**Industrial arm on an elevated linear track**

**Who and why**
- Machine shops with a row of machine tools want one arm to load them all from above, so that people and pallets keep the aisle.
- The product is a six-axis arm that travels along an elevated track, with a gripper. The controller cabinet is supplied separately.

**Work**
- Payload 50 kg at the tool flange, gripper included, centred up to 100 mm in front of it
- Reach 2,050 mm from the first joint's axis to the wrist centre; a full turn at that joint
- 15 m of travel, at 1.4 m/s or more
- Grips flat blanks of up to 33 kg, including ones that don't cover the whole gripper
- Sets parts down 1.1 m above the floor, 1 m in front of the supports
- Returns to a taught point within ±0.5 mm
- Ready for a second arm on the same track later

**Site limits**
- Bay 20 m long; supports on a floor strip at most 1.7 m deep
- 2.1 m headroom over walkways (ISO 14122-2)
- At most 9 t in all
- Ships in 20 ft containers, 5.9 m long inside
- Carries the customer's drip tray, 30 kg per metre when wet

**Environment and standards**
- Coolant mist and swarf, three shifts, IP54
- ISO 10218-1, with mechanical stops on the track and the three main joints

**Interfaces**
- Tool flange ISO 9409-1-100-6-M8
- Three-phase 400 V, 4 kW on average; air at 6 bar

**Volume and cost**
- 40 systems a year, built to order
- Works cost under €120,000, without the controller

**Maker**
- A machine builder with its own cutting, bending, welding, machining, painting and assembly. Foundries, forges, moulders, extruders, gear cutters, heat treaters and long-bed millers are on call.

# The design

### What the overhang asks

I estimate the links, with drives, at 110 kg (base), 215 (turret), 95 (upper arm), 80 (elbow), 35 (forearm) and 20 (wrist). The carriage adds about 230 kg, so some 850 kg travels with the load.

- **Arm straight out from the track:** about 5.5 kN m at the base's face, and 8.1 kN m about the beam's centre.
- **Arm stretched along the track:** the first joint lies level, so it carries (95×0.585 + 80×1.02 + 35×1.48 + 20×2.05 + 50×2.325)×9.81 = 3,400 N m. The shoulder's own offset makes it about 3,600.

### Where the arm rides, and on what

| Choice | Taken | Weighed against | Why that loses |
|---|---|---|---|
| Place | side of the beam | on top | Even at 2.1 m headroom the shoulder stands 2,100+500+135+565 = 3,300 mm up. The wrist must come down to 1,371 mm; the arm spans 1,900. |
| | | underneath | The arm would run into the columns. |
| Beam | closed tube, 400×500×10 | H-section 500 high | Torsion constant about 5×10⁶ mm⁴, against 830×10⁶ |
| Rail seats | ground strips bedded in epoxy | welded seats, milled | Three long sections would go out to a long-bed mill; the cost aim decides. |
| Track drive | rack and pinion | toothed belt | A belt is tied to one carriage; a rack also serves a second arm. |
| J5 and J6 motors | behind the elbow | in the wrist | Moving 10 kg out from 1.02 to 2.05 m adds 100 N m to J1, which has none to spare. |

The longest bay is 6,920 mm. The 8.3 kN of moving weight bends a simply supported beam by FL³/48EI = 0.4 mm. The overhang twists it by TL/4GJ = 0.0002 rad, or 0.6 mm at a tool 3 m away. A 16 mm wall would add 1.4 t and break the 9 t limit.

Containers set the sections: three of 5,760 mm, joined by dowelled, bolted flanges. Rails and rack bridge the joints. Four 350 mm square columns each have one brace along the track and one to the rear; none stands in the aisle.

### Two straight rails on a tube that isn't

Tube may bow by several millimetres. With the beam bolted up, six strips 19.8 mm thick are set on jack screws to one laser line, aiming at 0.05 mm, then screwed down. Epoxy, nominally 5.2 mm thick, fills the gap behind them.

The size 55 rails lie 400 mm apart. Taken to the blocks, the overhang is 5.5 + 8.3×0.087 = 6.2 kN m, or 6.2/0.4 = 15.5 kN per rail. The arm stands 230 mm from one block and 530 mm from the other, so the nearer one takes about 11 kN.

A second bare carriage with the same bolt pattern fits these rails, ready for another arm. It is drawn on them, with buffers and switch cams of its own that then end the first arm's travel, but stays off until that arm comes.

### Seven drives from three motor sizes

Torque is motor × ratio × 0.8, or 0.95 on the track; J6 is set lower, at 150 N m.

| Axis | Motor and ratio | Rated | Static need |
|---|---|---|---|
| Track | 12 N m, 10:1, 24-tooth pinion | 2.2 kN | 850 kg at 2.6 m/s² |
| J1 | 30 N m, 150:1 | 3,600 N m | about 3,600 |
| J2 | 30 N m, 150:1 | 3,600 | about 3,000 |
| J3 | 12 N m, 151:1 | 1,440 | about 1,000 |
| J4 | 4 N m, 94.5:1 | 300 | about 135 |
| J5 | 4 N m, 87.8:1 | 280 | 50×9.81×0.275 = 135 |
| J6 | 4 N m, 51:1 | 150 | 50×9.81×0.07 = 34 |

The joints use bought cycloidal reducers, whose own bearings carry the links. Every motor has a spring brake, which holds the arm when power fails and can hold it without current while it waits.

J1 needs a hollow centre for its cables, so its motor stands aside. A pinion straight on the wheel would put that motor 144 mm from the axis, with its edge at 57 mm, inside the 64 mm radius of the cable bush's holder. An idler moves it out to 288 mm.

Nested shafts in the forearm drive J5 and J6. They couple the wrist axes; the controller corrects for it.

### Stopping a full-turn joint and a 1.6 m/s carriage

A fixed peg would cost J1 part of its turn. Its horn instead throws a toggle over between two sleeved 36 mm pins, which leaves 360° clear. I estimate 350 MPa in the pins at peak torque. A full-speed runaway bends a pin, which is then replaced.

On the track, a first switch slows the carriage 600 mm before the buffers. If that fails to slow it, the brake needs ½×850×1.6²/2,950 N = 0.37 m, plus reaction. A second switch opens the stop circuit 140 mm before them. Both find cams at each end of the beam: with the far ones on the spare carriage alone, which stays off the rails, nothing would slow the arm there.

### Cables that turn with the joints

The energy chain is fed at mid-travel, which halves its length. At 9.3 m it would fall 160 mm short of the beam's far buffers; three more links, 273 mm, make it 9.6 m. It runs in a folded trough with 2 mm clear each side.

J1 twists 1.1 m of harness by 180° each way; J3 twists 0.5 m by 153°. Both stay below 360° per metre. Tight bends lie beyond the grips, where nothing flexes. At J2 the harness runs outside the shoulder and enters the arm on the joint's axis; its life there is to be tested. At J4 the gripper's hose and lead form a 9.5-turn spiral, and a rotary feed-through takes them across J6. The three base connectors differ in shell, insert and key.

### A gripper for blanks that don't cover it

Four 120 mm suction cups hold 4×817 = 3,270 N at 0.8 bar. At the track's peak acceleration, 6.7 kN/850 kg = 7.9 m/s², a level 37 kg blank asks 37×(9.81+7.9/0.5) = 950 N with a friction of 0.5, so it needs at least two cups. Each cup has a valve that shuts it off when open. Two give a factor of only 1.7, where the trade asks 2, and coolant spoils the friction. They are therefore ribbed cups for oily metal, with the blank held to 6 m/s²: if they keep that 0.5 when wet, it asks 37×(9.81+6/0.5) = 807 N, half of two cups' 1,634.

### What 40 a year allows

| Pieces | Material | Process and what it asks |
|---|---|---|
| Beam, columns, braces, tray frame | S235 | sawn tube and cut plate, welded; square or single-mitre ends |
| Rail strips | S235 | bright bar, ground, drilled in a jig |
| Carriage plates | S235 | flame-cut from ground plate, drilled and tapped in a jig |
| Trough | DC01 | laser, one fold |
| Pinion guard | DC01 | laser, folded, seams welded |
| Base, turret | ductile iron | sand cast with cores; 3 mm stock on seats |
| Links beyond the shoulder, motor and elbow covers | A356 | sand cast; light where J1 pays for weight |
| Gear lid, cheek cover, head and wrist caps, carriers | 6061-T6 | milled or turned |
| Spur gears | 16MnCr5 | hobbed, case-hardened, bores ground |
| Shafts, stop pins | 42CrMo4 | turned or milled from heat-treated bar and tube |
| Tool flange | C45 | turned, drilled |
| Glide strips; cable bushes | HDPE; EPDM | sawn; laser-cut |

At this volume sand patterns pay and die-casting tools don't. Motors, reducers, mitre gears, bearings, rails, rack, chain and feed-through are bought.

### Building and servicing it

1. Stand the columns. Splice the beam, set its strips and bolt it on. Add the tray frame's ties, then rails and rack.
2. Run the arm carriage's four blocks on from the end; fit its plate, with the pinion's guard on its back, and the stops.
3. Build base, turret, upper arm, elbow and wrist on benches. Draw in the harness with its plugs on, and lay it into its slit bushes, while the base is still open behind.
4. Hang the arm on two dowels, then drive its eight M20 screws. The crane carries it until they are tight, as the dowels alone would let it tip off.
5. Grease, set zeros, fit the gripper.

The elbow's four motors lie behind one cover. Each gear case has a grease nipple and an outlet. A pump oils blocks and rack.

### Check against the brief

| Target | Verdict |
|---|---|
| 50 kg payload | Missed at full speed: stretched along the track it takes all of J1's rating, so the controller slows the arm there. That spares J1 no weight, so the links' estimated masses must be checked first; a larger J1 drive adds weight and cost, so will the buyer accept slower moves there? |
| Reach 2,050 mm | Met: 150+870+1,030 |
| Full turn | Met: 360° |
| Travel 15 m | Met: 14.67+1.06+0.07 = 15.8 m between stop switches, but only while the spare carriage stays off the rails, as it must until its arm comes; with it on them, at the far end, 14.67 m, and 14.95 m between buffers; that is short of 15 m, so the buyer must be asked before the second arm comes |
| 1.4 m/s | Met: 1.6 m/s at 3,000 rpm |
| 33 kg blanks | Open until the grip on wet blanks is measured; 37 kg if level and centred between two cups or more |
| Set down at 1.1 m, 1 m out | Met: 1.3 m out |
| ±0.5 mm | To be tested |
| Second arm | Met for rails, rack and carriage; its drive, its cables and a trough for them come with it |
| Bay, floor strip | Met: 17.95 m, 1.46 m; the controller must end the travel at 15 m, as with all 15.8 the stretched arm would sweep 15.8+2×(2.05+0.175) = 20.25 m. It must also shorten the reach at both ends: the outermost cup can stand 0.47 m beyond the wrist centre, so even 15 m sweeps 15+2×(2.05+0.47) = 20.04 m, and a blank adds to that |
| Headroom | Met: 2,160 mm |
| 9 t | About 8 t estimated; to be weighed |
| Container | Met: 5.76 m, with the tray frame's ties welded on at the site, as some cross a splice |
| Drip tray | Met: one arm carries up to 2.75 m of tray; its 810 N at the tip gives about 40 MPa in the hanger, and 65 MPa in the front tie, which overhangs by 1.5 m; S235 yields at 235 MPa |
| IP54, 4 kW average, three shifts | To be tested; the life of reducers, guides and harness in three shifts has still to be worked out |
| ISO 10218-1 | Stops fitted on all four axes; their strength and the rest of the standard to be tested |
| Tool flange, supply | Met: six M8 on 100 mm, 63 mm recess; 400 V motors, 8 mm air line |
| €120,000 | Not costed, so the parts list must be priced before release; bedded strips, three motor sizes and sand castings serve it |

Trade-offs I accept:
- Parked 2.7 m short of the far end, the spare carriage cuts travel to 12.3 m. Its hand clamp holds only 2,000 N, so a runaway would push it along. Off the rails it can't, and the beam's end stop takes the blow.
- J5 is limited to 105° where the gripper's long side faces the forearm.
- The rack runs open, 3.4 m up, and relies on the cell's fence. For fitters up there, a fixed guard of 3 mm sheet closes the pinion's mesh and leaves gaps under 5 mm.

To do next, as the model below has none of it yet; all three hold up its release:
1. Measure the ribbed cups' grip on wet blanks, choose their make by it, and check brake stops against 6 m/s².
2. Check the links' masses, and ask the buyer about J1.
3. Price the parts list against the €120,000.

design.py (build123d, millimetres) builds the pieces and their assembly, and ends with product, the parts list, where each made piece names the folder of its shop programs. Its other words: bodies: what moves as one, the first standing still; joins: how the copies of a body hold; joints: a tree, each at 0 in the pose drawn; after: joints that move first; holds_by: the pair that keeps a setting, or hand, or load; lifts_off: kept on by its weight, or free to be pulled out; stops: copies that meet at the end of a range; couples: gears, screws, belts and cables; followers: pushed along until they touch; cables: drawn only; order: each copy with the way it comes from, and how far; show: about six seconds of the product at work; stands: false if it is held, hung or bolted down; mounted: what a wall, door or bench holds; yearly: how many are made in a year; spec: the ratings, loads, sizes and flows of such a product; drives: what moves each axis; tools: tool points with their payload; tolerances: datums, sizes and fits that matter, by piece. Part 1 of 6:

FILE: design.py
"""Six-axis arm, 50 kg and 2,050 mm, side-mounted on an elevated track: 17.3 m of beam, 15 m of travel."""
import functools
import itertools
import math
from collections import defaultdict, namedtuple

from build123d import *


# Sizes below have x along the track and the arm on the -y side; SITE turns the whole machine into its place in the hall.
SITE = Rot(0, 0, 90)

# ---------------------------------------------------------------- axes
J1_HEIGHT, J2_RISE, J2_OFFSET = 3250, 565, 150
UPPER_ARM, J3_OFFSET, FOREARM, FLANGE = 870, 170, 1016, 175
ARM_DIP, FOREARM_DIP = 8, 17  # degrees below level, as parked
FOLD, BENT = 180 - ARM_DIP - FOREARM_DIP, 90 - FOREARM_DIP  # J3 and J5 as parked, from straight
J1_RANGE, J2_RANGE, J3_RANGE, OVERRUN = (-180, 180), (ARM_DIP - 90, ARM_DIP + 135), (-10, 295), 3  # from the parked pose; the stops stand OVERRUN beyond

# ---------------------------------------------------------------- track
BEAM_START, SECTION, SECTIONS, END_PLATE = -610, 5760, 3, 20
BEAM_END = BEAM_START + SECTIONS * SECTION
BEAM_Y, BEAM_Z, BEAM_DEEP, BEAM_HIGH, BEAM_WALL, BEAM_R = 135, 3025, 400, 500, 10, 20
BEAM_BACK, BEAM_TOP = BEAM_Y + BEAM_DEEP, BEAM_Z + BEAM_HIGH
SPLICE_BACK, SPLICE_DROP, SPLICE_RISE, SPLICE_NOTCH, SPLICE_STOCK = 70, 80, 65, (60, 180), 5  # the trough passes through the notch
SPLICE_BOLTS = ([(BEAM_DEEP + 38, 40 + 105 * k) for k in range(5)] + [(y, -50) for y in (30, 200, 370)]
                + [(y, BEAM_HIGH + 35) for y in (30, 230, 370)])
SPLICE_DOWELS = [(115, -50), (300, BEAM_HIGH + 35)]  # reamed through both flanges, with the sections lined up and bolted
# The seats of rails and rack are ground strips, each a whole section long, and owe nothing to the tube, which may bow by 8.6. With all welding done and the
# three sections bolted up, the six strips are set on jack screws to one laser line, both rails within 0.05, and screwed down. A bed of epoxy, 2 to 11 thick,
# is poured behind them, and the jack screws come out. Pins line the rails up. No mill here is long enough for welded seats
STRIP, STRIP_SCREW_PITCH, STRIP_SCREW_SINK, JACK_Y, RAIL_PIN_PITCH, RAIL_PIN_HIGH = 19.8, 360, 23, 20, 720, 6
RAIL_Y, LOW_RAIL, HIGH_RAIL, RACK_Z = 110, 3080, 3480, 3400
BED = BEAM_Y - RAIL_Y - STRIP
LOW_STRIP, HIGH_STRIP = (3040, 3120), (3365, 3515)
RAIL_LENGTH, RAIL_PITCH, RAIL_WIDE, RAIL_HIGH, RAIL_SEAT = 2880, 120, 53, 44, 24  # size 55 profile rail; a half length at each end, so that the rails bridge the splices
BLOCK_LENGTH, BLOCK_WIDE, BLOCK_HIGH, BLOCK_HOLES = 166, 100, 70, 75
RACK_LENGTH, RACK_PITCH, RACK, RACK_TOOTH, RACK_SEAT, PINION_TEETH = 1440, 240, 40, 40 / 3, 31, 24  # helical, module 4; it bridges the splices too
RACK_LINE, RACK_PIN, RACK_PIN_PITCH = 4, 240, 720  # its screws and pins lie above its middle; the first pin's place
RACK_MODULE = RACK_TOOTH / math.pi
FEED_X, FEED_SCREWS, FEED_WINDOW = BEAM_START + SECTIONS * SECTION // 2, (SECTION / 2 - 160, SECTION / 2 + 160), (220, 18, 44)  # window: length, from, to
FEED_Y, GLAND_Z, GLAND_PITCH = 450, 31, 30
# The trough is two folded angles, 2 mm clear of the chain on each side and higher than its two runs.
TROUGH_LENGTH, TROUGH_Y, TROUGH_WIDE, TROUGH_HIGH, TROUGH_FOOT, TROUGH_SHEET, TROUGH_BEND = 960, 200, 110, 125, 48, 3, 2
BRACKET_WIDE, BRACKET_FOOT, BRACKET_HIGH, BRACKET_SHEET, BRACKET_BEND, BRACKET_SCREW, END_BRACKET = 40, 47, 110, 5, 5, 32, 60
BRACKET_HOLES = [(x, z) for x in (-10, 10) for z in (65, 95)]  # M6 at 3 N m; the screws end flush in the wall, so that the chain slides past
GLIDE, GLIDE_X, GLIDE_PITCH, GLIDE_HOLE, GLIDES = (20, 15), FEED_X - 240, 240, 7.5, 9  # the upper run slides on these beyond the chain's fixed end
ANCHOR_LENGTH, ANCHOR_SCREWS = 90, (-70, -35)  # the fixed end, before GLIDE_X
COLUMNS, COLUMN, COLUMN_WALL, COLUMN_R = (1920, 6080, 13000, 16200), 350, 10, 20
COLUMN_Y, COLUMN_VENTS = BEAM_Y + COLUMN / 2, [(-75, -35), (75, -35)]
SOLE, FOOT, HEAD = (600, 720, 30), (490, 530, 30), (500, 400, 25)
COLUMN_Z, COLUMN_TOP = SOLE[2] + FOOT[2], BEAM_Z - 2 * HEAD[2]
FOOT_BOLTS = [(x, y) for x in (-210, 0, 210) for y in (-225, 0, 225) if x or y]
HEAD_BOLTS = [(x, y) for x in (-215, 215) for y in (-140, 0, 140)]
BRACE, BRACE_WALL, BRACE_REACH, BRACE_FOOT = 150, 6, 760, (330, 330, 20)
BRACE_LEAN = 30  # 26 degrees would need a mitre beyond the saw's 60
STRUT, STRUT_WALL, STRUT_REACH, STRUT_PLATE = 100, 5, 615, (200, 220, 15)
STRUT_SIDES, STRUT_BOLTS = ((1,), (-1, 1), (-1, 1), (-1,)), [(0, -82), (0, 82)]
HANGERS = [3000 + 1400 * k for k in range(3)] + [7450 + 1050 * k for k in range(6)] + [13950 + 950 * k for k in range(3)]
HANGER, HANGER_WALL, HANGER_Z, HANGER_LENGTH, TRAY_ARM, GUSSET, GUSSET_SHEET = 60, 4, 2160, 1240, 685, 260, 6
TIE, TIE_WALL, TIE_LENGTH, FRONT_TIES, REAR_TIES = 40, 3, 2750, (1800, 4550, 7300, 10050, 13850), (2970, 7250, 10000, 13850)
LUG, LUG_START, LUG_PITCH, LUGS = (50, 25, 15), 2290, 480, 22
STOP_Y, STOP_Z, STOP_PLATE = (-30, 300), 3220, (280, 30)
STOP_BOLTS, BUFFERS, BUFFER_LENGTH = [(y, z) for y in (190, 260) for z in (-90, 90)], [(20, -70), (20, 70)], 70
# Each end has two switches. The first, 600 before the buffers, limits the speed to 0.6 m/s; if the carriage keeps its 1.6 m/s, the brake
# (15 N m, 2,950 N) stops its 850 kg in 455 mm. The second opens the stop circuit 140 before the buffers, where 0.6 m/s takes 85 mm
SLOW_AHEAD, STOP_AHEAD, CAM_Y, CAM_WIDE, CAM_PAST, SENSOR_PITCH = 600, 140, 75, 25, 30, 36
NEAR_SENSORS, FAR_SENSORS = ([(x, z + k * SENSOR_PITCH) for k in range(2)] for x, z in ((400, 3146), (640, 3218)))  # slow, stop
# The spare carriage brings far cams of its own, wherever it is parked: two bright bars on a block, against the plate's ground back.
# The longer gives 1 mm under 230 N at its tip, and the sensors meet a ramp of 30 degrees
CAM_BLOCK, CAM_SCREWS, SPARE_CAM_DEEP, CAM_RAMP = (190, 70), (25, 165), 40, 30

# ---------------------------------------------------------------- carriage
CARRIAGE_X, CARRIAGE_Z, CARRIAGE, BLOCKS_X, SPARE_X = (-380, 680), (3020, 3540), 40, (-230, 530), 13230
DRIVE_AT, GEARBOX_PCD, GEARBOX_PILOT, GEARBOX_LENGTH = (530, RACK_Z - RACK / 2 + RACK_MODULE * (1 - PINION_TEETH / 2) - 0.2), 165, 130, 140
BLOCK_SEAT = (20, 13)  # counterbore; the blocks find their rails before the screws are tightened
FELT_D, FELT_PRESS = 70, 3
FELT_AT = (390, RACK_Z - RACK / 2 - FELT_D / 2 + FELT_PRESS)
# The guard round the pinion: width, height, sheet; how deep it reaches before the rack, before the strip and behind the pinion; its edges under rack and strip
MESH_GUARD, MESH_GUARD_DEEP, MESH_GUARD_TOP, MESH_GUARD_SCREWS = (140, 124, 3), (28, 68, 70), (44, 28), [(-80, 0), (80, 0)]
RAIL_CLAMP_X, BUMPERS_Z, CARRIAGE_EARTH, BEAM_EARTH = 150, (3130, 3380), (625, 3400), SECTION / 2 + 220
PUMP_PLATE_X, PUMP_PLATE_Z, MAST_SHEET = (260, 450), (3500, 3860), 8
PUMP_PLATE_SCREWS, PUMP_SCREWS, VALVE_SCREWS = [(290, 3520), (355, 3520), (420, 3520)], [(345, 3610), (435, 3610)], [(295, 3660), (295, 3770)]
TOW_X, TOW_WING, TOW_Z, TOW_NECK, TOW_REACH = (600, 680), 480, (3440, 3760), 3680, 330
TOW_SHEET, TOW_BEND, TOW_CORNER = 15, 25, 40  # the chain's 420 N twist the neck by 0.2 degrees, at 30 MPa
TOW_SCREWS = [(640, 3465), (640, 3515)]
JUNCTION_SCREWS = [(470, 3420), (470, 3522)]
CHAIN_Y, CHAIN_WIDE, CHAIN_HIGH, CHAIN_R, CHAIN_LOOP, CHAIN_SAG, CHAIN_LINK = TROUGH_Y + TROUGH_WIDE / 2, 100, 60, 180, -316, 14, 91
CHAIN_SCREWS, GLIDE_Z = [(x, CHAIN_Y + y) for x in (505, 545) for y in (-38, 38)], TROUGH_SHEET + CHAIN_HIGH - GLIDE[1] / 2

# ---------------------------------------------------------------- bought drives
Motor = namedtuple("Motor", "square flange pilot pcd screw shaft reach body cap kg")
LARGE = Motor(174, 16, 114.3, 200, 12, 35, 64, 230, 40, 31)
MEDIUM = Motor(130, 12, 110, 145, 8, 24, 42, 190, 35, 14)
SMALL = Motor(90, 8, 80, 100, 6, 16, 63, 140, 25, 5)
# A reducer stands on z = 0, its seat, with the output toward +z. case and out: bolt circle, count, thread, screw length.
# seat: the length of its input up to the collar. seal: the circle that a hollow one's O-ring lies round, on the output face.
Reducer = namedtuple("Reducer", "d thick pilot spigot case carrier face out shaft bore tail seat rim kg seal", defaults=[0])
R1 = Reducer(360, 60, 300, 18, (330, 16, 12, 60), 280, 72, (200, 12, 16, 50), 100, 76, 50, 25, None, 56, 114)
R2 = Reducer(360, 60, 300, 18, (330, 16, 12, 65), 280, 67, (200, 18, 16, 50), 56, 0, 108, 0, (450, 1), 66)
R3 = Reducer(280, 32, 230, 14, (256, 12, 10, 40), 210, 38, (160, 18, 12, 40), 60, 44, 41, 20, (322, 25), 22, 70)
R4 = Reducer(190, 40, 140, 12, (168, 12, 8, 45), 128, 46, (96, 8, 10, 30), 56, 44, 47, 17, None, 8.5, 70)
R5 = Reducer(164, 30, 124, 10, (146, 12, 6, 35), 112, 34, (84, 12, 8, 30), 40, 26, 34, 13, None, 4.6, 96)
R6 = Reducer(128, 35, 96, 10, (113, 8, 6, 55), 88, 40, (46, 8, 8, 20), 15, 0, 100, 31, None, 3.2)
Bearing = namedtuple("Bearing", "bore d wide")
B3204, B3208, B6908, B6002, B6904 = Bearing(20, 47, 20.6), Bearing(40, 80, 30.2), Bearing(40, 62, 12), Bearing(15, 32, 9), Bearing(20, 37, 9)
Circlip = namedtuple("Circlip", "bore groove wide thick ring")
CIRCLIP_80, CIRCLIP_62 = Circlip(80, 83.5, 2.65, 2.5, 7), Circlip(62, 65, 2.15, 2, 5.5)  # DIN 472
CIRCLIP_47, CIRCLIP_37 = Circlip(47, 49.5, 1.85, 1.75, 4.4), Circlip(37, 39, 1.6, 1.5, 3.6)  # DIN 472
CIRCLIP_20, CIRCLIP_15 = Circlip(20, 19, 1.3, 1.2, 2.2), Circlip(15, 14.3, 1.1, 1, 1.9)  # DIN 471, for shafts; the tapered rings at their mean width
Mitre = namedtuple("Mitre", "r tip back hub end bore teeth")  # distances from the apex
BIG_MITRE, SMALL_MITRE = Mitre(35, 27, 41, 54, 57, 40, 28), Mitre(22, 15, 24, 32, 34, 15, 22)
KEYS = {15: (5, 2.3), 16: (5, 2.3), 24: (8, 3.3), 35: (10, 3.3), 40: (8, 2.8), 56: (10, 2.8), 60: (12, 2.8), 100: (14, 3.8)}  # width, depth in the hub; DIN 6885 to 35, shallower on the hollow shafts
KEY_LENGTH, KEY_SEAT, SHIM = {15: 10, 40: 12}, {15: 3, 40: 2.5}, {15: (22, 3), 40: (50, 4)}  # shims: diameter, thickness
J1_SEAL, SHAFT_SEAL = (70, 90, 10), (42, 55, 7)  # DIN 3760: shaft, bore, width

# ---------------------------------------------------------------- gears
K5, PRESS, SLIP, PLAY = 0.01, 0.02, 0.05, 0.1  # on a bearing's journal; round a key or pin; round an outer ring; off a pilot
TIGHT, CLOSE = -0.015, 0.02  # a wheel's bore is pressed onto its keyed seat, and drawn off by its holes; a pinion's slides onto its motor
N6, G5, BONDED = -0.02, -0.01, 0.04  # round an outer ring that turns under load; on the pin in its standing inner ring; round a seat that takes retaining compound
DOWEL_SLOT = 2  # of two dowels, one enters a reamed hole and the other a slot that is so much longer than wide
# hub: diameter and length, with an M6 set screw; holes: circle, count, diameter. No mesh runs faster than 17 m/s, and none in the wrist than 10.
# An idler's hub has no screw: it holds its bearing between a shoulder (bore and thickness) and a circlip.
Gear = namedtuple("Gear", "module teeth wide bore hub holes fit seat", defaults=[TIGHT, None])
Seat = namedtuple("Seat", "bore shoulder bearing clip")
J1_PINION, J1_WHEEL = Gear(3, 24, 26, 35, (54, 16), None, CLOSE), Gear(3, 72, 24, 100, None, (158, 10, 24), 3 * TIGHT)
J1_IDLER = Gear(3, 48, 24, B3204.d, (60, 4.5), (92, 6, 24), N6, Seat(41, 2, B3204, CIRCLIP_47))
J3_PINION, J3_WHEEL = Gear(2.5, 20, 20, 24, (42, 16), None, CLOSE), Gear(2.5, 52, 20, 60, None, (96, 3, 12.5), 2 * TIGHT)
WRIST_PINION = Gear(2, 24, 16, 16, (30, 21), None, CLOSE)
J4_WHEEL, J5_WHEEL = Gear(2, 84, 16, 56, None, (112, 8, 24), 2 * TIGHT), Gear(2, 78, 16, 40, None, (104, 8, 24))  # the J4 pinion passes the J5 wheel on its way out
TUBE_GEAR, AXLE_GEAR = Gear(2, 75, 12, 40, None, (96, 8, 24)), Gear(2, 25, 12, 15, None, None, BONDED)
J6_IDLER = Gear(2, 50, 12, B6904.d, (48, 3.5), (70, 6, 15), N6, Seat(33, 1.5, B6904, CIRCLIP_37))
TRACK_PINION = Gear(RACK_MODULE, PINION_TEETH, RACK - 2, 40, None, None, -0.08)
BACKLASH, LEAD_IN, CORD = 0.02, 0.6, 2  # BACKLASH: off each tooth, in modules; CORD: of the O-rings

# ---------------------------------------------------------------- castings
STOCK, COVER_WALL = 3, 5
# Base and turret: z along J1, y toward the shoulder.
BASE_PLATE, BASE_TOP, BASE_CONE, BASE_WALL, BASE_LAND = (720, 480, 40), 140, (410, 330), 15, 70
BASE_BOLTS, BASE_PINS = [(x, y) for x in (-325, 325) for y in (-210, -70, 70, 210)], [(x, y) for x in (-335, 335) for y in (-165, 165)]
BASE_SHIPPING, BASE_JACKS = [(x, math.copysign(130, y)) for x, y in BASE_PINS], [(x, y) for x in (-348, 348) for y in (-210, 210)]
BASE_DOWELS, BASE_DOWEL_DEEP = [(x, 0) for x in (-325, 325)], 28  # carry the arm until its screws are in, and put it back in the same place
BASE_DOWEL_SEAT, LID_DOWEL_SEAT, CHEEK_DOWEL_SEAT = (20, 29), (8, 12), (5, 10)  # diameter and depth in base, gear lid and cheek cover
# A cast wall and a rubber bush shut the connector box off from the hollow cone, which lies open against the carriage.
PARTITION, HARNESS_HOLE, HARNESS_AT, LOOP_R, LOOP_Z, LOOP_BEND, GASKET = (126, 138), 66, (-85, 89), 145, 48, 60, (2, 1.6)  # gasket: as cut, as squeezed
PANEL_X, PANEL_Z, PANEL_SHEET, WINDOW = (-270, 20), (44, 136), 6, (250, 56)
PANEL_SCREWS, BOARD_AT = [(x, y) for x in (-135, -45, 45, 135) for y in (-37, 37)], -85
# No plug goes into another's socket (IEC 60204-1, 13.4.5): they differ in shell, insert and key. coupling and stud: threads; key: its angle
Connector = namedtuple("Connector", "name at coupling stud key contacts rating")
CONNECTORS = [Connector("Shoulder", (100, 0), 39, 32, 90, 12, "600 V 40 A"), Connector("Elbow", (40, 0), 42, 36, 210, 24, "600 V 20 A"),
              Connector("Signal", (-17, 0), 33, 25, 330, 32, "60 V 5 A")]
SOCKETS, SOCKET_WALL, SOCKET_Z = [c.at for c in CONNECTORS], 3, (-12, 8, 16, 30)  # the stud's end, the hexagon's top, the insert's face, the rim
BOARD_PLUGS = [(-20, 0), (19, -5), (19, 9)]  # battery, encoders J1 to J3, encoders J4 to J6
BOARD, BOARD_HOLES, BOARD_POST = (64, 46, 1.6), [(x, y) for x in (-28, 28) for y in (-19, 19)], 10
BATTERY_SCREWS, LEAD_HOLE, LEAD_AT = [(148, 204), (297, 204)], 11, (-47, 0)
AIR_AT, EARTH_AT, LUG_SHEET, WASHER = (71, 21), (71, -20), 1.2, 0.8
CLAMP, CLAMP_SLOT, CLAMP_SCREWS = (24, 70, 47), (40, 34, 26), [(0, -27), (0, 27)]  # slot: wide, high, middle
J1_SEAT, TURRET_TOP, J1_MOTOR_Z, J1_PAD, TUNNEL, J1_GEAR_Z, J1_GEAR_ANGLE = 212, 284, 300, 34, (235, 268), 237, 188
DRUM_D, DRUM_X, J2_SEAT, J2_MOTOR_X, TURRET_WALL, NECK_BACK = 500, (-188, -78), -75, -190, 12, -137
POST, POST_STUD = 17, 10  # the covers' posts: across flats, and the stud in the casting
# The J1 idler's pin clamps the inner ring against a spacer and a faced boss on the tunnel's roof, which takes the force of pressing it in
IDLER_HEAD, IDLER_BOSS, IDLER_SPACER, IDLER_RING_Z = 32, 26, 7, J1_GEAR_Z + J1_IDLER.seat.shoulder
IDLER_BOSS_Z, IDLER_BORE = IDLER_RING_Z + B3204.wide + IDLER_SPACER, B3204.bore - PRESS  # the pin slides through the ring, and is tight in the boss
J2_WEB, CORE_HOLES, GREASE_DUCT = (-120, -108), (10, 180, 235), 135  # the web closes the J2 reducer's grease room of 1.5 l; the duct's radius
J1_TUBE, J3_TUBE = (70, 3, 116, 281), (42, 2, 35, 142)  # diameter, wall, from, to
BUNDLE, BUNDLE_AT, BUSH, SLIT = 32, (12, 0), 8, 1  # the elbow's harness, its place in J1, and the slit rubber that grips it
TURRET_LEADS = [[(14, -14, -9), (14, -14, 9)], [(6, 0, -21), (6, 0, 21)]]  # power and encoder of J1 and J2: diameter, place in J1
# A second bush, on the turret, grips the leads in line with J1, so that the bends above it turn with the turret and never flex
BUSH_HOLDER, BUSH_PCD, BUSH_Z, BUSH_TURN = (128, 12, 60), 112, TURRET_TOP + 3, -55  # holder: diameter, thickness, lip
BUNDLE_BEND, BUNDLE_WAY, TURRET_CLAMP = 46, -25, (106, 305)  # where it lies still: 3 diameters for the innermost lead; the clamp's distance and seat
MOTOR_COVER_X, MOTOR_COVER_STEP, MOTOR_COVER_VENT = (-490, -191), -392, (-460, -428, 162, 206)  # vent: from and to in x and y
GRILLE_AT, GRILLE_BOSS, GRILLE_HOLE, GRILLE_RING = (-10, 365), 5, 11, (60, 10)  # round vent over the J1 motor; its ring of holes: diameter, number
MOTOR_COVER = [(30, 470), (385, 470), (400, 590), (378, 668), (222, 728), (208, 692), (178, 704), (86, 704), (-15, 630)]
MOTOR_SKIRT, MOTOR_POSTS = [(-135, 292), (135, 292), (135, 600), (10, 640), (-135, 580)], [(355, 510), (280, 675), (105, 686)]
# Hard stops. J1 turns a full circle, so its horn throws a toggle over between two pins. The pins of J1 and J2, in polyurethane sleeves, hold their drive's peak
# at 350 MPa, half their yield; the stretched arm's 2.7 kJ at full speed bend one by 20 degrees, and it is then drawn by its thread and renewed
STOP_PIN, STOP_DEEP, STOP_SLEEVE, PIN_HOLE, PIN_BOSS, PIN_THREAD = 36, 80, (60, 56), 2, 76, (12, 24)  # PIN_HOLE: how much deeper than the pin
HORN_R, HORN_D, HORN_Z, TOWER_TOP, PIVOT_TOP = 222, 48, (170, 204), 143, 168  # HORN_Z: its end, and where its foot spreads
TOGGLE_AT, TOGGLE, TOGGLE_THICK, TOGGLE_PINS = (334, 0), (48, 36, 124), 30, [(266, 92), (266, -92)]  # root, tip, length
J2_PIN, J2_HORN_R, J2_HORN_X, J2_HORN_ARC = (262, 4), (236, 290), (DRUM_X[0] + 9, -30), 16  # a pin: radius, angle
SLEEVE_BORE, J3_RING_BORE = STOP_PIN - 1, 19.6  # they are stretched over their pins
J3_DOWEL, J3_RING = (20, 55), (34, 12)  # J3's pin is a dowel, which the lug meets close to its seat: 185 MPa
J3_DOWEL_DEEP, J3_DOWEL_BORE = J3_DOWEL[1] - J3_RING[1] - 1, J3_DOWEL[0] - PRESS  # reamed under size, so that it stays tight in warm aluminium
J3_PIN, J3_BOSS_Z, J3_LUG_R, J3_LUG_X = (182, 195), (133, 184), (158, 202), (90, 130)
# Upper arm: x along it, z along J2. A row: x, inner face, top and bottom at the inner face, top and bottom at the outer face.
HUB_D, HUB_Z, HEAD_D, HEAD_Z, ARM_FACE, ARM_SIDE, ARM_WALL = 488, (-5, 112), 316, 134, 205, 198, 15
ARM_ROWS = [(90, 6, -110, 188, -112, 135), (220, 8, -48, 182, -100, 148), (330, 28, -12, 176, -76, 150), (445, 70, -10, 168, -66, 148),
            (560, 116, -28, 155, -70, 142), (680, 134, -72, 140, -92, 130), (810, 138, -116, 124, -116, 120)]
ARM_BOSSES = [(400, -62), (595, -70)]  # tapped M12 for lifting eyes
HUB_CAP, HEAD_CAP, CAP_SHEET, HUB_GROMMET = (316, 292, 264), (260, 236, 210), 3, BUNDLE + 7  # cap, screw circle, opening
HEAD_DOME, HEAD_HOLE, HEAD_BUSH_Z = (15, 200, 12), 50, 143  # the head cap's thickness, and its hollow over the harness's bend; the bush under that bend
# Elbow: x along J3, z along the forearm, y toward the forearm's axis. A facet: three points of its plane.
ELBOW_WALL, J3_SEAT, J3_MOTOR_X, J3_GEAR_X, ELBOW_DRUM = (78, 90), 96, 31, 55, (322, 66, 119)
ELBOW_FACETS = {"left": [(-318, 0, 77), (-318, 100, 77), (-313, 0, -190)],
                "back": [(-318, 0, -192), (-318, 100, -192), (118, 0, -168)],
                "top": [(0, -174, 77), (100, -174, 77), (0, -169, -190)],
                "top slope": [(-318, -104, 77), (-314, -84, -163), (-20, -174, 77)],
                "top chamfer": [(-318, -57, -192), (118, -70, -168), (118, -169, -69)],
                "bottom chamfer": [(-318, 106, -192), (118, 116, -168), (-318, 284, -128)],
                "bottom": [(0, 290, 77), (100, 290, 77), (0, 285, -190)],
                "bottom left": [(-318, 250, 77), (-272, 290, 77), (-314, 248, -130)],
                "bottom right": [(118, 240, 77), (30, 290, 77), (114, 238, -130)],
                "right": [(118, 0, 77), (118, 100, 77), (113, 0, -190)]}
ELBOW_POSTS, POST_END = [(-225, -12), (-25, 88), (-250, 95)], -162
ELBOW_CLAMP, TWIST_BEND = (-208, 200), 100  # the far end of the run that J3 twists, and the one wide bend in that run
WRIST_MOTOR_Z, POCKET, LID_Z, J4_SEAT, LID_D, LID_PCD, J5_GEAR_Z, J4_GEAR_Z = 75, (97, 184, 66), 143, 168, 228, 208, 101, 122
J5_MOTOR_ANGLE, J4_MOTOR_ANGLE, LID_ANGLES, LID_DOWEL_ANGLE = 156, 210, (0, 45, 90, 120, 240, 270, 315), 105
FOREARM_Z, FOREARM_D, FOREARM_FLANGES, FOREARM_PCD = (232, 685), (150, 134), ((196, 16), (210, 18)), (176, 184)
FOREARM_BORES, WRIST_BORE, J4_ZERO, J6_ZERO = (130, 114, 7), 96, 10, 240  # bores: rear, front, depth; the zero holes' angles
# Wrist: the origin is where J4, J5 and J6 meet.
WRIST_Z, CROSS_Z, CHEEK_D, CHEEK_X, J5_SEAT, CROSS_BEARING_X = -326, -150, 188, (100, 118, 152), 100, 78
TUBE_GEAR_X, AXLE_GEAR_X, CHEEK_COVER, CROSS_BEARINGS_X = 121, 139, 15, (37, 127)
THROAT, THROAT_X = 75, 68  # bored in line with the cross tube's bearing: the mitre gear, 73.5 over its tips, goes in through it
FLOAT = 1  # the drive tube's rear bearing floats, as the aluminium round it warms
J6_NECK, HOLDER_FLANGE, HOLDER_PILOT = R6.d - 1, 16, 4  # the J6 reducer's screws clamp the flange of its bearing holder to the housing's neck, on liquid sealant
HAND_D, HAND_X, HAND_BORE, J6_SEAT, BAND_X, BAND_D, WRIST_CAP, WRIST_CAP_SEAT = 170, (-66, 68), 112, 115, -106, 188, 14, 7.5
TOOL_PLATE, TOOL_SHIFT, TOOL_BAR, TOOL_LENGTH = (240, 420, 12), 70, 40, 600
# Air and signals cross J6 in a rotary feed-through, which stands between the gripper's bars; a pin in the axle cap keeps its outer ring from turning
SWIVEL, SWIVEL_RING, SWIVEL_FORK, SWIVEL_PORT = (118, 52), (150, 1, 36), 9, (92, -25)  # rotor: diameter, length; ring: diameter, from, to; port: x, z
TORQUE_PIN, TORQUE_PIN_X = (12, 120), (HAND_X[0] + BAND_X) / 2
EJECTOR_SCREWS, TOOL_RECESS, CENTRING_HOLE = [(-45, 215), (45, 215)], 63, 50
ZERO_HOLE = (4, 8)  # a pair at each joint: a gauge with two pins enters both when the axis stands at zero
CLIP_EYE, FOREARM_CLIP, CHEEK_CLIP, FITTING_MOUTH = 15, (92, 0), (0, -125), (22, 15)  # grip the gripper's hose; a cup's angled fitting: reach, height
# At J4 hose and lead are one preformed spiral round the forearm, gripped at both ends and shut in by a guard. A turn of J4 either way closes it
# to a radius of 81 or opens it to 100, between the forearm's 73 and the guard's 106
COIL_R, COIL_TURNS, COIL_Z, COIL_BOSS = 89, 9.5, (340, 482), 73
GUARD_D, GUARD_SHEET, GUARD_Z, GUARD_BRACKET, GUARD_SCREWS = 216, 1.5, (352, 470), (60, 33, 6), [(-20, -23), (20, -23)]  # bracket: wide, foot, sheet

ADD, CUT = Mode.ADD, Mode.SUBTRACT
ON_FLOOR = (Align.CENTER, Align.CENTER, Align.MIN)
CLEAR = {3: 3.4, 6: 6.6, 8: 9, 10: 11, 12: 13.5, 14: 16, 16: 17.5, 20: 22}
CAP_HEAD = {3: (5.5, 2.5), 6: (10, 5), 8: (13, 6), 10: (16, 8), 12: (18, 10), 14: (21, 12), 16: (24, 14), 20: (30, 17)}  # ISO 4762: head, key
SUNK_HEAD = 2.24  # ISO 10642, in diameters
WASHERS = {6: (6.4, 12, 1.6), 8: (8.4, 16, 1.6), 10: (10.5, 20, 2), 12: (13, 24, 2.5), 16: (17, 30, 3)}  # ISO 7089: bore, diameter, thickness


def sin(degrees):
    return math.sin(math.radians(degrees))


def cos(degrees):
    return math.cos(math.radians(degrees))


def polar(r, angle, about=(0, 0)):
    return about[0] + r * cos(angle), about[1] + r * sin(angle)


def circle_of(pcd, count, about=(0, 0), start=None):
    """Evenly spaced points, the first half a step from x."""
    return [polar(pcd / 2, (180 / count if start is None else start) + k * 360 / count, about) for k in range(count)]


def centres(a, b):
    return a.module * (a.teeth + b.teeth) / 2


def facing(origin, z, x):
    return Plane(origin=origin, x_dir=x, z_dir=z)


X, Y, Z = Vector(1, 0, 0), Vector(0, 1, 0), Vector(0, 0, 1)
ACROSS = Plane.YZ  # sketch in y and z, extrude along x
FRONT = Plane.XZ  # sketch in x and z, extrude toward -y

J1_IDLER_AT = polar(centres(J1_WHEEL, J1_IDLER), J1_GEAR_ANGLE)
J1_MOTOR_AT = polar(centres(J1_WHEEL, J1_IDLER) + centres(J1_IDLER, J1_PINION), J1_GEAR_ANGLE)
J2_AT, J4_AT, J3_MOTOR_AT = (J2_OFFSET, J2_RISE), (0, J3_OFFSET), (0, -centres(J3_WHEEL, J3_PINION))
J4_MOTOR_AT, J5_MOTOR_AT = (polar(centres(wheel, WRIST_PINION), a, J4_AT) for wheel, a in ((J4_WHEEL, J4_MOTOR_ANGLE), (J5_WHEEL, J5_MOTOR_ANGLE)))
LID_DOWELS, CHEEK_DOWELS = circle_of(LID_PCD, 2, J4_AT, LID_DOWEL_ANGLE), circle_of(CHEEK_D - 14, 2, (0, CROSS_Z / 2), 0)
LID_SCREWS = [polar(LID_PCD / 2, a, J4_AT) for a in LID_ANGLES] + [(-130, J3_OFFSET)]
CHEEK_SCREWS = [polar(CHEEK_D / 2 - 7, a) for a in (0, 60, 120, 180)] + [polar(CHEEK_D / 2 - 7, a, (0, CROSS_Z)) for a in (180, 240, 300, 0)]

J2_PIN_AT, J3_PIN_AT = polar(*J2_PIN), polar(*J3_PIN, (UPPER_ARM, 0))
J2_BEYOND, J3_BEYOND = (OVERRUN + math.degrees(math.asin(d / 2 / r)) for (d, _), (r, _) in ((STOP_SLEEVE, J2_PIN), (J3_RING, J3_PIN)))
TOGGLE_REST = math.dist(TOGGLE_AT, TOGGLE_PINS[0])
TOGGLE_SWING = math.degrees(math.asin(TOGGLE_PINS[0][1] / TOGGLE_REST) - math.asin((TOGGLE[0] + STOP_SLEEVE[0]) / 2 / TOGGLE_REST)
                            + math.asin((TOGGLE[0] - TOGGLE[1]) / 2 / TOGGLE[2]))  # its flank then lies on a sleeve
J2_HORNS = [90 + ARM_DIP + J2_PIN[1] - limit - side * J2_BEYOND for limit, side in zip(J2_RANGE, (-1, 1))]  # their faces, about J2
J3_LUG = [(90 + J3_PIN[1] - FOLD + limit + side * J3_BEYOND) % 360 for limit, side in zip(J3_RANGE[::-1], (1, -1))]  # its faces, about J3

# Machined seats, each with z pointing out of the metal.
J1_PLANE, J1_MOTOR_PLANE = facing((0, 0, J1_SEAT), -Z, polar(1, J1_GEAR_ANGLE)), facing((*J1_MOTOR_AT, J1_MOTOR_Z), Z, X)
J2_PLANE, J2_MOTOR_PLANE = facing((J2_SEAT, *J2_AT), X, Y), facing((J2_MOTOR_X, *J2_AT), -X, Y)
J3_PLANE, J3_MOTOR_PLANE = facing((J3_SEAT, 0, 0), X, Y), facing((J3_MOTOR_X, *J3_MOTOR_AT), -X, Y)
J4_PLANE, J5_PLANE, J6_PLANE = facing((*J4_AT, J4_SEAT), Z, X), facing((J5_SEAT, 0, 0), -X, Y), facing((0, 0, J6_SEAT), Z, X)
J4_MOTOR_PLANE, J5_MOTOR_PLANE, J6_MOTOR_PLANE = (facing((*at, WRIST_MOTOR_Z), -Z, X) for at in (J4_MOTOR_AT, J5_MOTOR_AT, J4_AT))
BASE_PLANE, PANEL_PLANE = facing((0, 0, BASE_TOP), Z, X), facing((sum(PANEL_X) / 2, BASE_PLATE[1] / 2, sum(PANEL_Z) / 2), Y, -X)
PIVOT_PLANE, J1_PIN_SEATS = facing((*TOGGLE_AT, PIVOT_TOP), Z, X), [facing((*at, TOWER_TOP), Z, X) for at in TOGGLE_PINS]
J2_PIN_SEAT, J3_PIN_SEAT = facing((*J2_PIN_AT, HUB_Z[0] - 1), -Z, X), facing((*J3_PIN_AT, J3_BOSS_Z[0]), -Z, X)
BUNDLE_EXIT = polar(BUNDLE_AT[0], BUSH_TURN)
TURRET_CLAMP_SEAT = facing((*polar(TURRET_CLAMP[0], BUNDLE_WAY, BUNDLE_EXIT), TURRET_CLAMP[1]), Z, polar(1, BUNDLE_WAY))
ELBOW_CLAMP_SEAT = facing((*ELBOW_CLAMP, ELBOW_WALL[0]), -Z, Y)
HARNESS_PLANE = facing((HARNESS_AT[0], PARTITION[1] - 2, HARNESS_AT[1]), -Y, Z)
HUB_PLANE, HEAD_PLANE = facing((0, 0, J2_SEAT + R2.face), -Z, X), facing((UPPER_ARM, 0, J3_SEAT + R3.face), -Z, X)
HUB_CAP_PLANE, HEAD_CAP_PLANE = facing((0, 0, ARM_FACE), Z, X), facing((UPPER_ARM, 0, ARM_FACE), Z, X)
LID_PLANE, WRIST_PLANE = facing((*J4_AT, LID_Z), Z, X), facing((0, 0, WRIST_Z), -Z, X)
CHEEK_PLANE, CROSS_PLANE = facing((CHEEK_X[2], 0, 0), X, Y), facing((CHEEK_X[1], 0, CROSS_Z), X, Y)
GUARD_PLANE, COIL_SEAT = facing((-GUARD_D / 2, J3_OFFSET, J4_SEAT), Z, -Y), facing((COIL_BOSS, 0, COIL_Z[1]), X, Y)
HAND_PLANE, BAND_PLANE = facing((J5_SEAT - R5.face, 0, 0), X, Y), facing((HAND_X[0], 0, 0), -X, Y)
HOLDER_PLANE = J6_PLANE.offset(-HOLDER_FLANGE)

# A round cut on a casting: its plane, diameter, floor and top along that plane's z, and the hole that is there before.
Cut = namedtuple("Cut", "plane d floor top hole lead_in", defaults=[0])
Flat = namedtuple("Flat", "plane wide high floor top")


def faced(plane, d, hole, at=0):
    return Cut(plane, d, at, at + STOCK, hole)


def bored(plane, d, depth, hole=None):
    return Cut(plane, d, -depth, 0, d - 2 * STOCK if hole is None else hole, LEAD_IN)


BASE_CUTS = [*(Flat(facing((x * (BASE_PLATE[0] - BASE_LAND) / 2, 0, 0), -Z, Y), BASE_PLATE[1] + 10, BASE_LAND + 10, 0, STOCK) for x in (-1, 1)),
             faced(BASE_PLANE, 310, 64, 3), Cut(BASE_PLANE, R1.carrier, 0, 3, 64), bored(BASE_PLANE, J1_TUBE[0], BASE_TOP - J1_TUBE[2]),
             faced(PIVOT_PLANE, TOGGLE[0] + 4, 0), *(faced(seat, PIN_BOSS + 4, STOP_PIN - 2 * STOCK) for seat in J1_PIN_SEATS),
             *(bored(seat, STOP_PIN, STOP_DEEP + PIN_HOLE) for seat in J1_PIN_SEATS),
             Flat(PANEL_PLANE, PANEL_X[1] - PANEL_X[0] + 16, PANEL_Z[1] - PANEL_Z[0] + 30, 0, STOCK), Flat(PANEL_PLANE, *WINDOW, -20, 0)]
TURRET_CUTS = [faced(J1_PLANE, R1.d, R1.pilot - 6), bored(J1_PLANE, R1.pilot, 21), faced(J2_PLANE, R2.d, R2.pilot - 6), bored(J2_PLANE, R2.pilot, R2.spigot + 2),
               Flat(J1_MOTOR_PLANE, 178, 178, 0, STOCK), bored(J1_MOTOR_PLANE, LARGE.pilot, 33),
               faced(J2_MOTOR_PLANE, 234, 108), bored(J2_MOTOR_PLANE, LARGE.pilot, 31),
               bored(facing((0, 0, TUNNEL[1]), -Z, X), *J1_SEAL[1:], 74),
               Cut(facing((*J1_IDLER_AT, J1_SEAT), -Z, X), IDLER_HEAD, J1_SEAT - TUNNEL[0] - 1, 0, 0)]
IDLER_FACE = faced(facing((*J1_IDLER_AT, IDLER_BOSS_Z), -Z, X), IDLER_HEAD - 2, 0)  # reached through the pin's hole
ARM_CUTS = [faced(HUB_PLANE, 306, 60, 4), Cut(HUB_PLANE, R2.carrier, 0, 4, 60), faced(HEAD_PLANE, 236, HEAD_HOLE, 3), Cut(HEAD_PLANE, R3.carrier, 0, 3, HEAD_HOLE),
            bored(HEAD_PLANE, *SHAFT_SEAL[1:], HEAD_HOLE), faced(HUB_CAP_PLANE, HUB_CAP[0] + 10, HUB_CAP[2]), faced(HEAD_CAP_PLANE, HEAD_CAP[0] + 10, HEAD_CAP[2]),
            faced(J2_PIN_SEAT, PIN_BOSS + 4, STOP_PIN - 2 * STOCK), bored(J2_PIN_SEAT, STOP_PIN, STOP_DEEP + PIN_HOLE)]
ELBOW_CUTS = [Cut(J3_PLANE, R3.d + 4, 0, STOCK, R3.pilot - 6), bored(J3_PLANE, R3.pilot, 15),
              Flat(J3_MOTOR_PLANE, 140, 140, 0, STOCK), bored(J3_MOTOR_PLANE, MEDIUM.pilot, 5),
              bored(facing((J3_MOTOR_X + 3, 0, 0), -X, Y), J3_TUBE[0], 19, 0),
              *(Flat(p, 96, 96, 0, STOCK) for p in (J4_MOTOR_PLANE, J5_MOTOR_PLANE, J6_MOTOR_PLANE)),
              *(bored(p, SMALL.pilot, 4, 56) for p in (J4_MOTOR_PLANE, J5_MOTOR_PLANE, J6_MOTOR_PLANE)),
              faced(LID_PLANE, LID_D + 6, POCKET[1] - 4), Flat(facing((-90, J3_OFFSET, LID_Z), Z, X), 120, LID_D + 6, 0, STOCK),
              Cut(LID_PLANE, B6908.d + SLIP, POCKET[0] - B6908.wide - FLOAT - LID_Z, POCKET[0] - LID_Z, 56)]
WRIST_CUTS = [faced(WRIST_PLANE, 216, 90), bored(WRIST_PLANE, WRIST_BORE, 7), faced(J5_PLANE, R5.d + 2, R5.pilot - 6), bored(J5_PLANE, R5.pilot, 19),
              Flat(facing((CHEEK_X[2], 0, CROSS_Z / 2), X, Z), CHEEK_D - CROSS_Z + 6, CHEEK_D + 6, 0, STOCK),
              bored(CROSS_PLANE, B3208.d + SLIP, CHEEK_X[1] - CROSS_BEARING_X),
              Cut(CROSS_PLANE, THROAT, THROAT_X - 4 - CHEEK_X[1], CROSS_BEARING_X - CHEEK_X[1], THROAT - 2 * STOCK)]
HAND_CUTS = [faced(HAND_PLANE, 140, 30, 2), Cut(HAND_PLANE, R5.carrier, 0, 2, 30), faced(BAND_PLANE, HAND_D + 6, HAND_BORE - 4),
             bored(BAND_PLANE, HAND_BORE, 7, HAND_BORE - 4),
             faced(HOLDER_PLANE, R6.d + 6, R6.pilot - 6), bored(HOLDER_PLANE, R6.pilot, HOLDER_PILOT + 1, R6.pilot - 14)]

# Turned pieces: steps (diameter, from, to) outside and inside, and the chamfer.
Turned = namedtuple("Turned", "outside inside chamfer")
J1_TUBE_SHAPE, J3_TUBE_SHAPE = (Turned([(d + 4.5 * PRESS, z0, z1)], [(d - 2 * wall, z0, z1)], 0.6) for d, wall, z0, z1 in (J1_TUBE, J3_TUBE))
STOP_PIN_SHAPE = Turned([(STOP_PIN - BONDED, -STOP_DEEP, STOP_SLEEVE[1] + 1)], [], 1.5)
BUSH_HOLDER_SHAPE = Turned([(BUSH_HOLDER[0], TURRET_TOP, TURRET_TOP + BUSH_HOLDER[1])],
                           [(BUSH_HOLDER[2], TURRET_TOP, BUSH_Z), (HARNESS_HOLE, BUSH_Z, TURRET_TOP + BUSH_HOLDER[1])], 1)
IDLER_PIN = Turned([(IDLER_HEAD + 3 * PRESS, J1_SEAT, TUNNEL[0] + 1), (IDLER_BOSS, TUNNEL[0] + 1, IDLER_RING_Z), (B3204.bore + G5, IDLER_RING_Z, TURRET_TOP - 2)], [], 1)
ADAPTER = Turned([(FOREARM_FLANGES[0][0], 211, FOREARM_Z[0]), (FOREARM_BORES[0] - PLAY, FOREARM_Z[0], FOREARM_Z[0] + 5)], [(R4.carrier, 211, J4_SEAT + R4.face), (48, J4_SEAT + R4.face, 230), (SHAFT_SEAL[1], 230, FOREARM_Z[0] + 5)], 1)
CARRIER_SEAT = 103  # the drive tube's located bearing, between this shoulder and a circlip
CARRIER = Turned([(FOREARM_BORES[1] - PLAY, -9, -5), (206, -5, 0), (WRIST_BORE - PLAY, 0, 5), (76, 5, 121)],
                 [(56, -9, CARRIER_SEAT), (B6908.d + SLIP, CARRIER_SEAT, 121)], 0.8)
J15, J40 = 15 + K5, 40 + K5  # ground journals
NEAR, FAR = CROSS_BEARINGS_X
# Each mitre gear's thrust goes through its shim or shoulder and a bearing into a shoulder or circlip of the housing.
MITRE_SEAT, AXLE_BEARING_X = NEAR + B6002.wide, AXLE_GEAR_X + AXLE_GEAR.wide + SHIM[15][1]
CROSS_SHAFT_CLIP, J6_IDLER_RING_X = AXLE_GEAR_X + AXLE_GEAR.wide, AXLE_GEAR_X + J6_IDLER.wide - J6_IDLER.seat.shoulder - B6904.wide
CROSS_TUBE = Turned([(J40, NEAR, BIG_MITRE.end), (47, BIG_MITRE.end, CROSS_BEARING_X), (J40, CROSS_BEARING_X, FAR + B6002.wide)],
                    [(B6002.d + SLIP, NEAR, MITRE_SEAT), (28, MITRE_SEAT, FAR), (B6002.d + SLIP, FAR, FAR + B6002.wide)], 0.5)
CROSS_SHAFT = Turned([(J15, SMALL_MITRE.tip, MITRE_SEAT), (20, MITRE_SEAT, FAR), (J15, FAR, CROSS_SHAFT_CLIP + 3)], [], 0.5)
AXLE = Turned([(J15, -MITRE_SEAT, 2 - SMALL_MITRE.tip), (20, 2 - SMALL_MITRE.tip, AXLE_GEAR_X), (J15, AXLE_GEAR_X, AXLE_BEARING_X + B6002.wide)], [], 0.5)
J6_IDLER_PIN = Turned([(B6904.bore + G5, J6_IDLER_RING_X - 3.5, J6_IDLER_RING_X + B6904.wide), (24 + 3 * PRESS, J6_IDLER_RING_X + B6904.wide, CHEEK_X[2] + CHEEK_COVER)], [], 0.5)
J6_IDLER_CLIP = J6_IDLER_RING_X - CIRCLIP_20.wide
HOLDER_Z, HOLDER_FLOOR = HOLDER_PLANE.origin.Z, J6_SEAT - R6.spigot - 1
HOLDER = Turned([(44, NEAR, HOLDER_Z - HOLDER_PILOT), (R6.pilot - SLIP, HOLDER_Z - HOLDER_PILOT, HOLDER_Z), (J6_NECK, HOLDER_Z, J6_SEAT)],
                [(B6002.d + SLIP, NEAR, MITRE_SEAT), (27, MITRE_SEAT, HOLDER_FLOOR), (R6.pilot, HOLDER_FLOOR, J6_SEAT)], 0.5)
BAND = Turned([(50, HAND_X[0] + NEAR, -6), (HAND_BORE - PLAY, -6, 0), (BAND_D, 0, HAND_X[0] - BAND_X)],
              [(B6002.d + SLIP, HAND_X[0] + NEAR, HAND_X[0] + MITRE_SEAT), (27, HAND_X[0] + MITRE_SEAT, 11), (110, 11, HAND_X[0] - BAND_X)], 1)
WRIST_END = Turned([(BAND.inside[2][0] - PLAY, -3, 0), (176, 0, WRIST_CAP)], [], 2.5)
TOOL_FLANGE = Turned([(125, 153, FLANGE)], [(R6.carrier, 153, J6_SEAT + R6.face), (16, J6_SEAT + R6.face, FLANGE - 6), (TOOL_RECESS, FLANGE - 6, FLANGE)], 0.6)  # ISO 9409-1-100-6-M8
CENTRING_RING = Turned([(TOOL_RECESS - 0.03, -5, 0), (CENTRING_HOLE + 2 * PRESS, 0, 10)], [(36, -5, 10)], 0.5)  # h7 in the flange's recess
APEX_Z, COUPLING = FOREARM + CROSS_Z, Turned([(27, 90, 164)], [(SMALL.shaft + SLIP, 90, 139), (20 + CLOSE, 139, 164)], 0.5)
TUBE_SHOULDERS = (J5_GEAR_Z + J5_WHEEL.wide, FOREARM + WRIST_Z + CARRIER_SEAT)
DRIVE_TUBE = Turned([(J40, POCKET[0] - B6908.wide, TUBE_SHOULDERS[0]), (SHAFT_SEAL[0], *TUBE_SHOULDERS), (J40, TUBE_SHOULDERS[1], APEX_Z - NEAR)], [], 0.5)
DRIVE_TUBE_SEAT = bored(facing((0, 0, APEX_Z - NEAR), Z, X), B6002.d + SLIP, B6002.wide, 30)
DRIVE_SHAFT = Turned([(20, 140, APEX_Z - MITRE_SEAT), (J15, APEX_Z - MITRE_SEAT, APEX_Z - SMALL_MITRE.tip)], [], 0.5)
CROSS_PIN, CROSS_PIN_PLANE, MITRE_KEY = 5, facing((0, 0, 152), Y, X), 26
DRIVE_TUBE_KEYS, DRIVE_SHAFT_KEY = (J5_GEAR_Z + 8, APEX_Z - 50), APEX_Z - MITRE_KEY
CROSS_TUBE_KEYS, CROSS_SHAFT_KEYS, AXLE_KEYS = (50, TUBE_GEAR_X + 6), (MITRE_KEY, AXLE_GEAR_X + 6), (-MITRE_KEY, AXLE_GEAR_X + 6)


# ================================================================ features
def disc(d, z0, z1, on=Plane.XY, at=((0, 0),), mode=ADD, end=None):
    """Cylinders along the plane's z; with end, cones that have that diameter at z1."""
    with Locations(*[on.location * Pos(x, y, z0) for x, y in at]):
        Cone(d / 2, end / 2, z1 - z0, align=ON_FLOOR, mode=mode) if end else Cylinder(d / 2, z1 - z0, align=ON_FLOOR, mode=mode)


def holes(d, depth, on, at):
    """Holes drilled into the plane from above."""
    disc(d, -depth, 0, on, at, CUT)


def block(x0, x1, y0, y1, z0, z1, on=Plane.XY, mode=ADD):
    with Locations(on.location * Pos((x0 + x1) / 2, (y0 + y1) / 2, z0)):
        Box(x1 - x0, y1 - y0, z1 - z0, align=ON_FLOOR, mode=mode)


def outline(points, plane, r=0):
    with BuildSketch(plane) as sketch:
        Polygon(*points, align=None)
        if r:
            fillet(sketch.vertices(), r)
    return sketch.sketch


def prism(points, z0, z1, on=Plane.XY, r=0, mode=ADD):
    extrude(outline(points, on.offset(z0), r), z1 - z0, dir=on.z_dir, mode=mode)


def corners(x0, x1, y0, y1):
    return [(x0, y0), (x1, y0), (x1, y1), (x0, y1)]

def rectangle(wide, high):
    return corners(-wide / 2, wide / 2, -high / 2, high / 2)


def chamfered(wide, high, c):
    a, b = wide / 2, high / 2
    return [(a - c, -b), (a, c - b), (a, b - c), (a - c, b), (c - a, b), (-a, b - c), (-a, c - b), (c - a, -b)]


def grown(points, by):
    """The anticlockwise polygon with each side moved outward."""
    sides = [(Vector(*b) - Vector(*a)).normalized() for a, b in zip(points, points[1:] + points[:1])]
    out = [Vector(s.Y, -s.X) for s in sides]
    return [tuple(Vector(*p) + (m + n) * (by / (1 + m.dot(n))))[:2] for p, m, n in zip(points, out[-1:] + out, out)]


def lobes(circles, z0, z1, on=Plane.XY, mode=ADD):
    """The belt line round circles (centre, diameter), listed anticlockwise, extruded."""
    tangents = []
    for (a, d), (b, e) in zip(circles, circles[1:] + circles[:1]):
        way = math.degrees(math.atan2(b[1] - a[1], b[0] - a[0]) - math.acos((d - e) / 2 / math.dist(a, b)))
        tangents.append((polar(d / 2, way, a), polar(e / 2, way, b), way))
    with BuildSketch(on.offset(z0)) as sketch:
        with BuildLine():
            for (centre, d), (_, arrives, w0), (leaves, goes_to, w1) in zip(circles, tangents[-1:] + tangents, tangents):
                ThreePointArc(arrives, polar(d / 2, w0 + (w1 - w0) % 360 / 2, centre), leaves)
                Line(leaves, goes_to)
        make_face()
    extrude(sketch.sketch, z1 - z0, dir=on.z_dir, mode=mode)


def sector(radii, start, end):
    """The corners of a lug between two radii and two angles."""
    inner, outer = radii
    return [polar(inner, start), polar(outer, start), polar(outer, (start + end) / 2), polar(outer, end), polar(inner, end)]


def spun(points, on=Plane.XY, mode=ADD):
    """Points (radius, z) revolved about the plane's z."""
    revolve(outline(points, facing(on.origin, -on.y_dir, on.x_dir)), Axis(on.origin, on.z_dir), mode=mode)


def contour(steps, c, side):
    """Points (radius, z) along steps, with their open corners chamfered; side is 1 outside and -1 inside."""
    points = []
    for k, (d, z0, z1) in enumerate(steps):
        before, after = (side * (d - steps[i][0]) / 2 if 0 <= i < len(steps) else 9 for i in (k - 1, k + 1))
        a, b = min(c, before / 2, (z1 - z0) / 3), min(c, after / 2, (z1 - z0) / 3)
        points += [(d / 2 - side * a, z0), (d / 2, z0 + a)] if a > 0 else [(d / 2, z0)]
        points += [(d / 2, z1 - b), (d / 2 - side * b, z1)] if b > 0 else [(d / 2, z1)]
    return points


def turned(shape):
    outside = contour(shape.outside, shape.chamfer, 1)
    spun(outside + (contour(shape.inside, shape.chamfer, -1)[::-1] or [(0, outside[-1][1]), (0, outside[0][1])]))


def box_tube(wide, high, wall, r, z0, z1, on=Plane.XY):
    prism(rectangle(wide, high), z0, z1, on, r)
    prism(rectangle(wide - 2 * wall, high - 2 * wall), z0, z1, on, r - wall, CUT)


def machine(cuts):
    for cut in cuts:
        if isinstance(cut, Flat):
            prism(rectangle(cut.wide, cut.high), cut.floor, cut.top + 0.5, cut.plane, 9.5, CUT)
        else:
            disc(cut.d, cut.floor, cut.top + 0.5, cut.plane, mode=CUT)
            if cut.lead_in:
                disc(cut.d, -cut.lead_in, 0, cut.plane, mode=CUT, end=cut.d + 2 * cut.lead_in)


def case_holes(reducer, plane, depth):
    holes(reducer.case[2], depth, plane, circle_of(*reducer.case[:2]))


def carrier_holes(reducer, plane, grip, washers=True):
    """Clearance holes for the screws into a reducer's output, spot-faced behind."""
    pcd, count, thread, _ = reducer.out
    holes(CLEAR[thread], grip, plane, circle_of(pcd, count))
    holes((WASHERS[thread][1] if washers else CAP_HEAD[thread][0]) + 2, 2.5, plane.offset(-grip), circle_of(pcd, count))


def radial(r, angle, along, about=Plane.XY):
    """A plane on a cylinder about the plane's z, facing out."""
    out = about.x_dir * cos(angle) + about.y_dir * sin(angle)
    return facing(about.origin + about.z_dir * along + out * r, out, about.z_dir)


def zero_holes(*seats):
    for seat in seats:
        disc(ZERO_HOLE[0], -ZERO_HOLE[1], 1, seat, mode=CUT)


def dowel_slot(d, dowels, on=Plane.XY):
    """The slot for the second of two dowels, which points at the first."""
    (x0, y0), (x1, y1) = dowels
    with BuildSketch(on) as slot:
        with Locations((x1, y1)):
            SlotOverall(d + DOWEL_SLOT, d, rotation=math.degrees(math.atan2(y1 - y0, x1 - x0)))
    return slot.sketch


def dowel_seats(d, deep, dowels, on=Plane.XY):
    """A hole and a slot in a piece that stands on the plane."""
    disc(d, 0, deep, on, dowels[:1], CUT)
    extrude(dowel_slot(d, dowels, on), deep, dir=on.z_dir, mode=CUT)


def circlip_groove(clip, z, on=Plane.XY):
    if clip.groove > clip.bore:
        disc(clip.groove, z, z + clip.wide, on, mode=CUT)
    else:
        spun(corners(clip.groove / 2, clip.bore, z, z + clip.wide), on, CUT)


def motor_holes(motor, plane, depth):
    holes(motor.screw, depth, plane, circle_of(motor.pcd, 4))


def keyway(bore, z0, z1):
    wide, deep = KEYS[bore]
    block(0, bore / 2 + deep, -wide / 2, wide / 2, z0, z1, mode=CUT)


def key_on(d, z0, z1):
    wide, deep = KEYS[d]
    block(d / 2 - 3, d / 2 + deep - 0.3, -wide / 2, wide / 2, z0, z1)


def journal_at(shape, z):
    return next(round(d) for d, z0, z1 in shape.outside if z0 < z < z1)


def keyseats(places):
    for d, z in places:
        with BuildSketch(facing((d / 2 - KEY_SEAT[d], 0, z), X, Z)) as slot:
            SlotOverall(KEY_LENGTH[d] - PRESS, KEYS[d][0] - PRESS)  # P9
        extrude(slot.sketch, 5, mode=CUT)


# ================================================================ track
def steel_plate(points, thick, drilled=(), r=0, window=None):
    """drilled: (diameter, points)."""
    with BuildPart() as plate:
        prism(points, 0, thick, r=r)
        if window:
            prism(window, 0, thick, r=30, mode=CUT)
        for d, at in drilled:
            disc(d, 0, thick, at=at, mode=CUT)
    return plate.part


def along(pitch, length, y=0, first=None):
    return [((pitch / 2 if first is None else first) + k * pitch, y) for k in range(round(length / pitch))]


def along_section(pitch, y=0, first=None):
    return [(x - SECTION / 2, y) for x, _ in along(pitch, SECTION, y, first)]


STRIP_SCREWS, RAIL_PINS = along_section(STRIP_SCREW_PITCH, first=RAIL_PITCH), along_section(RAIL_PIN_PITCH, -(RAIL_WIDE + 8) / 2)
RACK_SCREWS, RACK_PINS = (along_section(pitch, RACK_Z + RACK_LINE - HIGH_RAIL, first) for pitch, first in ((RACK_PITCH, None), (RACK_PIN_PITCH, RACK_PIN)))
BRACKET_SCREWS = [(x, y) for y in (TROUGH_Y - BRACKET_SCREW, TROUGH_Y + TROUGH_WIDE + BRACKET_SCREW)
                  for x in (END_BRACKET, *(x for x, _ in along(TROUGH_LENGTH, SECTION)), SECTION - END_BRACKET)]
BEAM_MIDDLE = (BEAM_Y + BEAM_DEEP / 2, BEAM_Z + BEAM_HIGH / 2)


def make_beam_tube():
    anchor = [(GLIDE_X + x - BEAM_START - SECTION, CHAIN_Y) for x in ANCHOR_SCREWS]
    with BuildPart() as tube:
        box_tube(BEAM_DEEP, BEAM_HIGH, BEAM_WALL, BEAM_R, END_PLATE, SECTION - END_PLATE, ACROSS)
        holes(8, BEAM_WALL, facing((0, -BEAM_MIDDLE[0], BEAM_HIGH / 2), Z, X),
              BRACKET_SCREWS + anchor + [(x, FEED_Y) for x in (*FEED_SCREWS, BEAM_EARTH)])
        holes(10, BEAM_WALL, facing((SECTION / 2, -BEAM_DEEP / 2, -BEAM_MIDDLE[1]), -Y, X),
              [(x, z) for x, _ in STRIP_SCREWS for z in (LOW_RAIL, HIGH_RAIL)])  # spotted through the strips, as they are set
    return tube.part
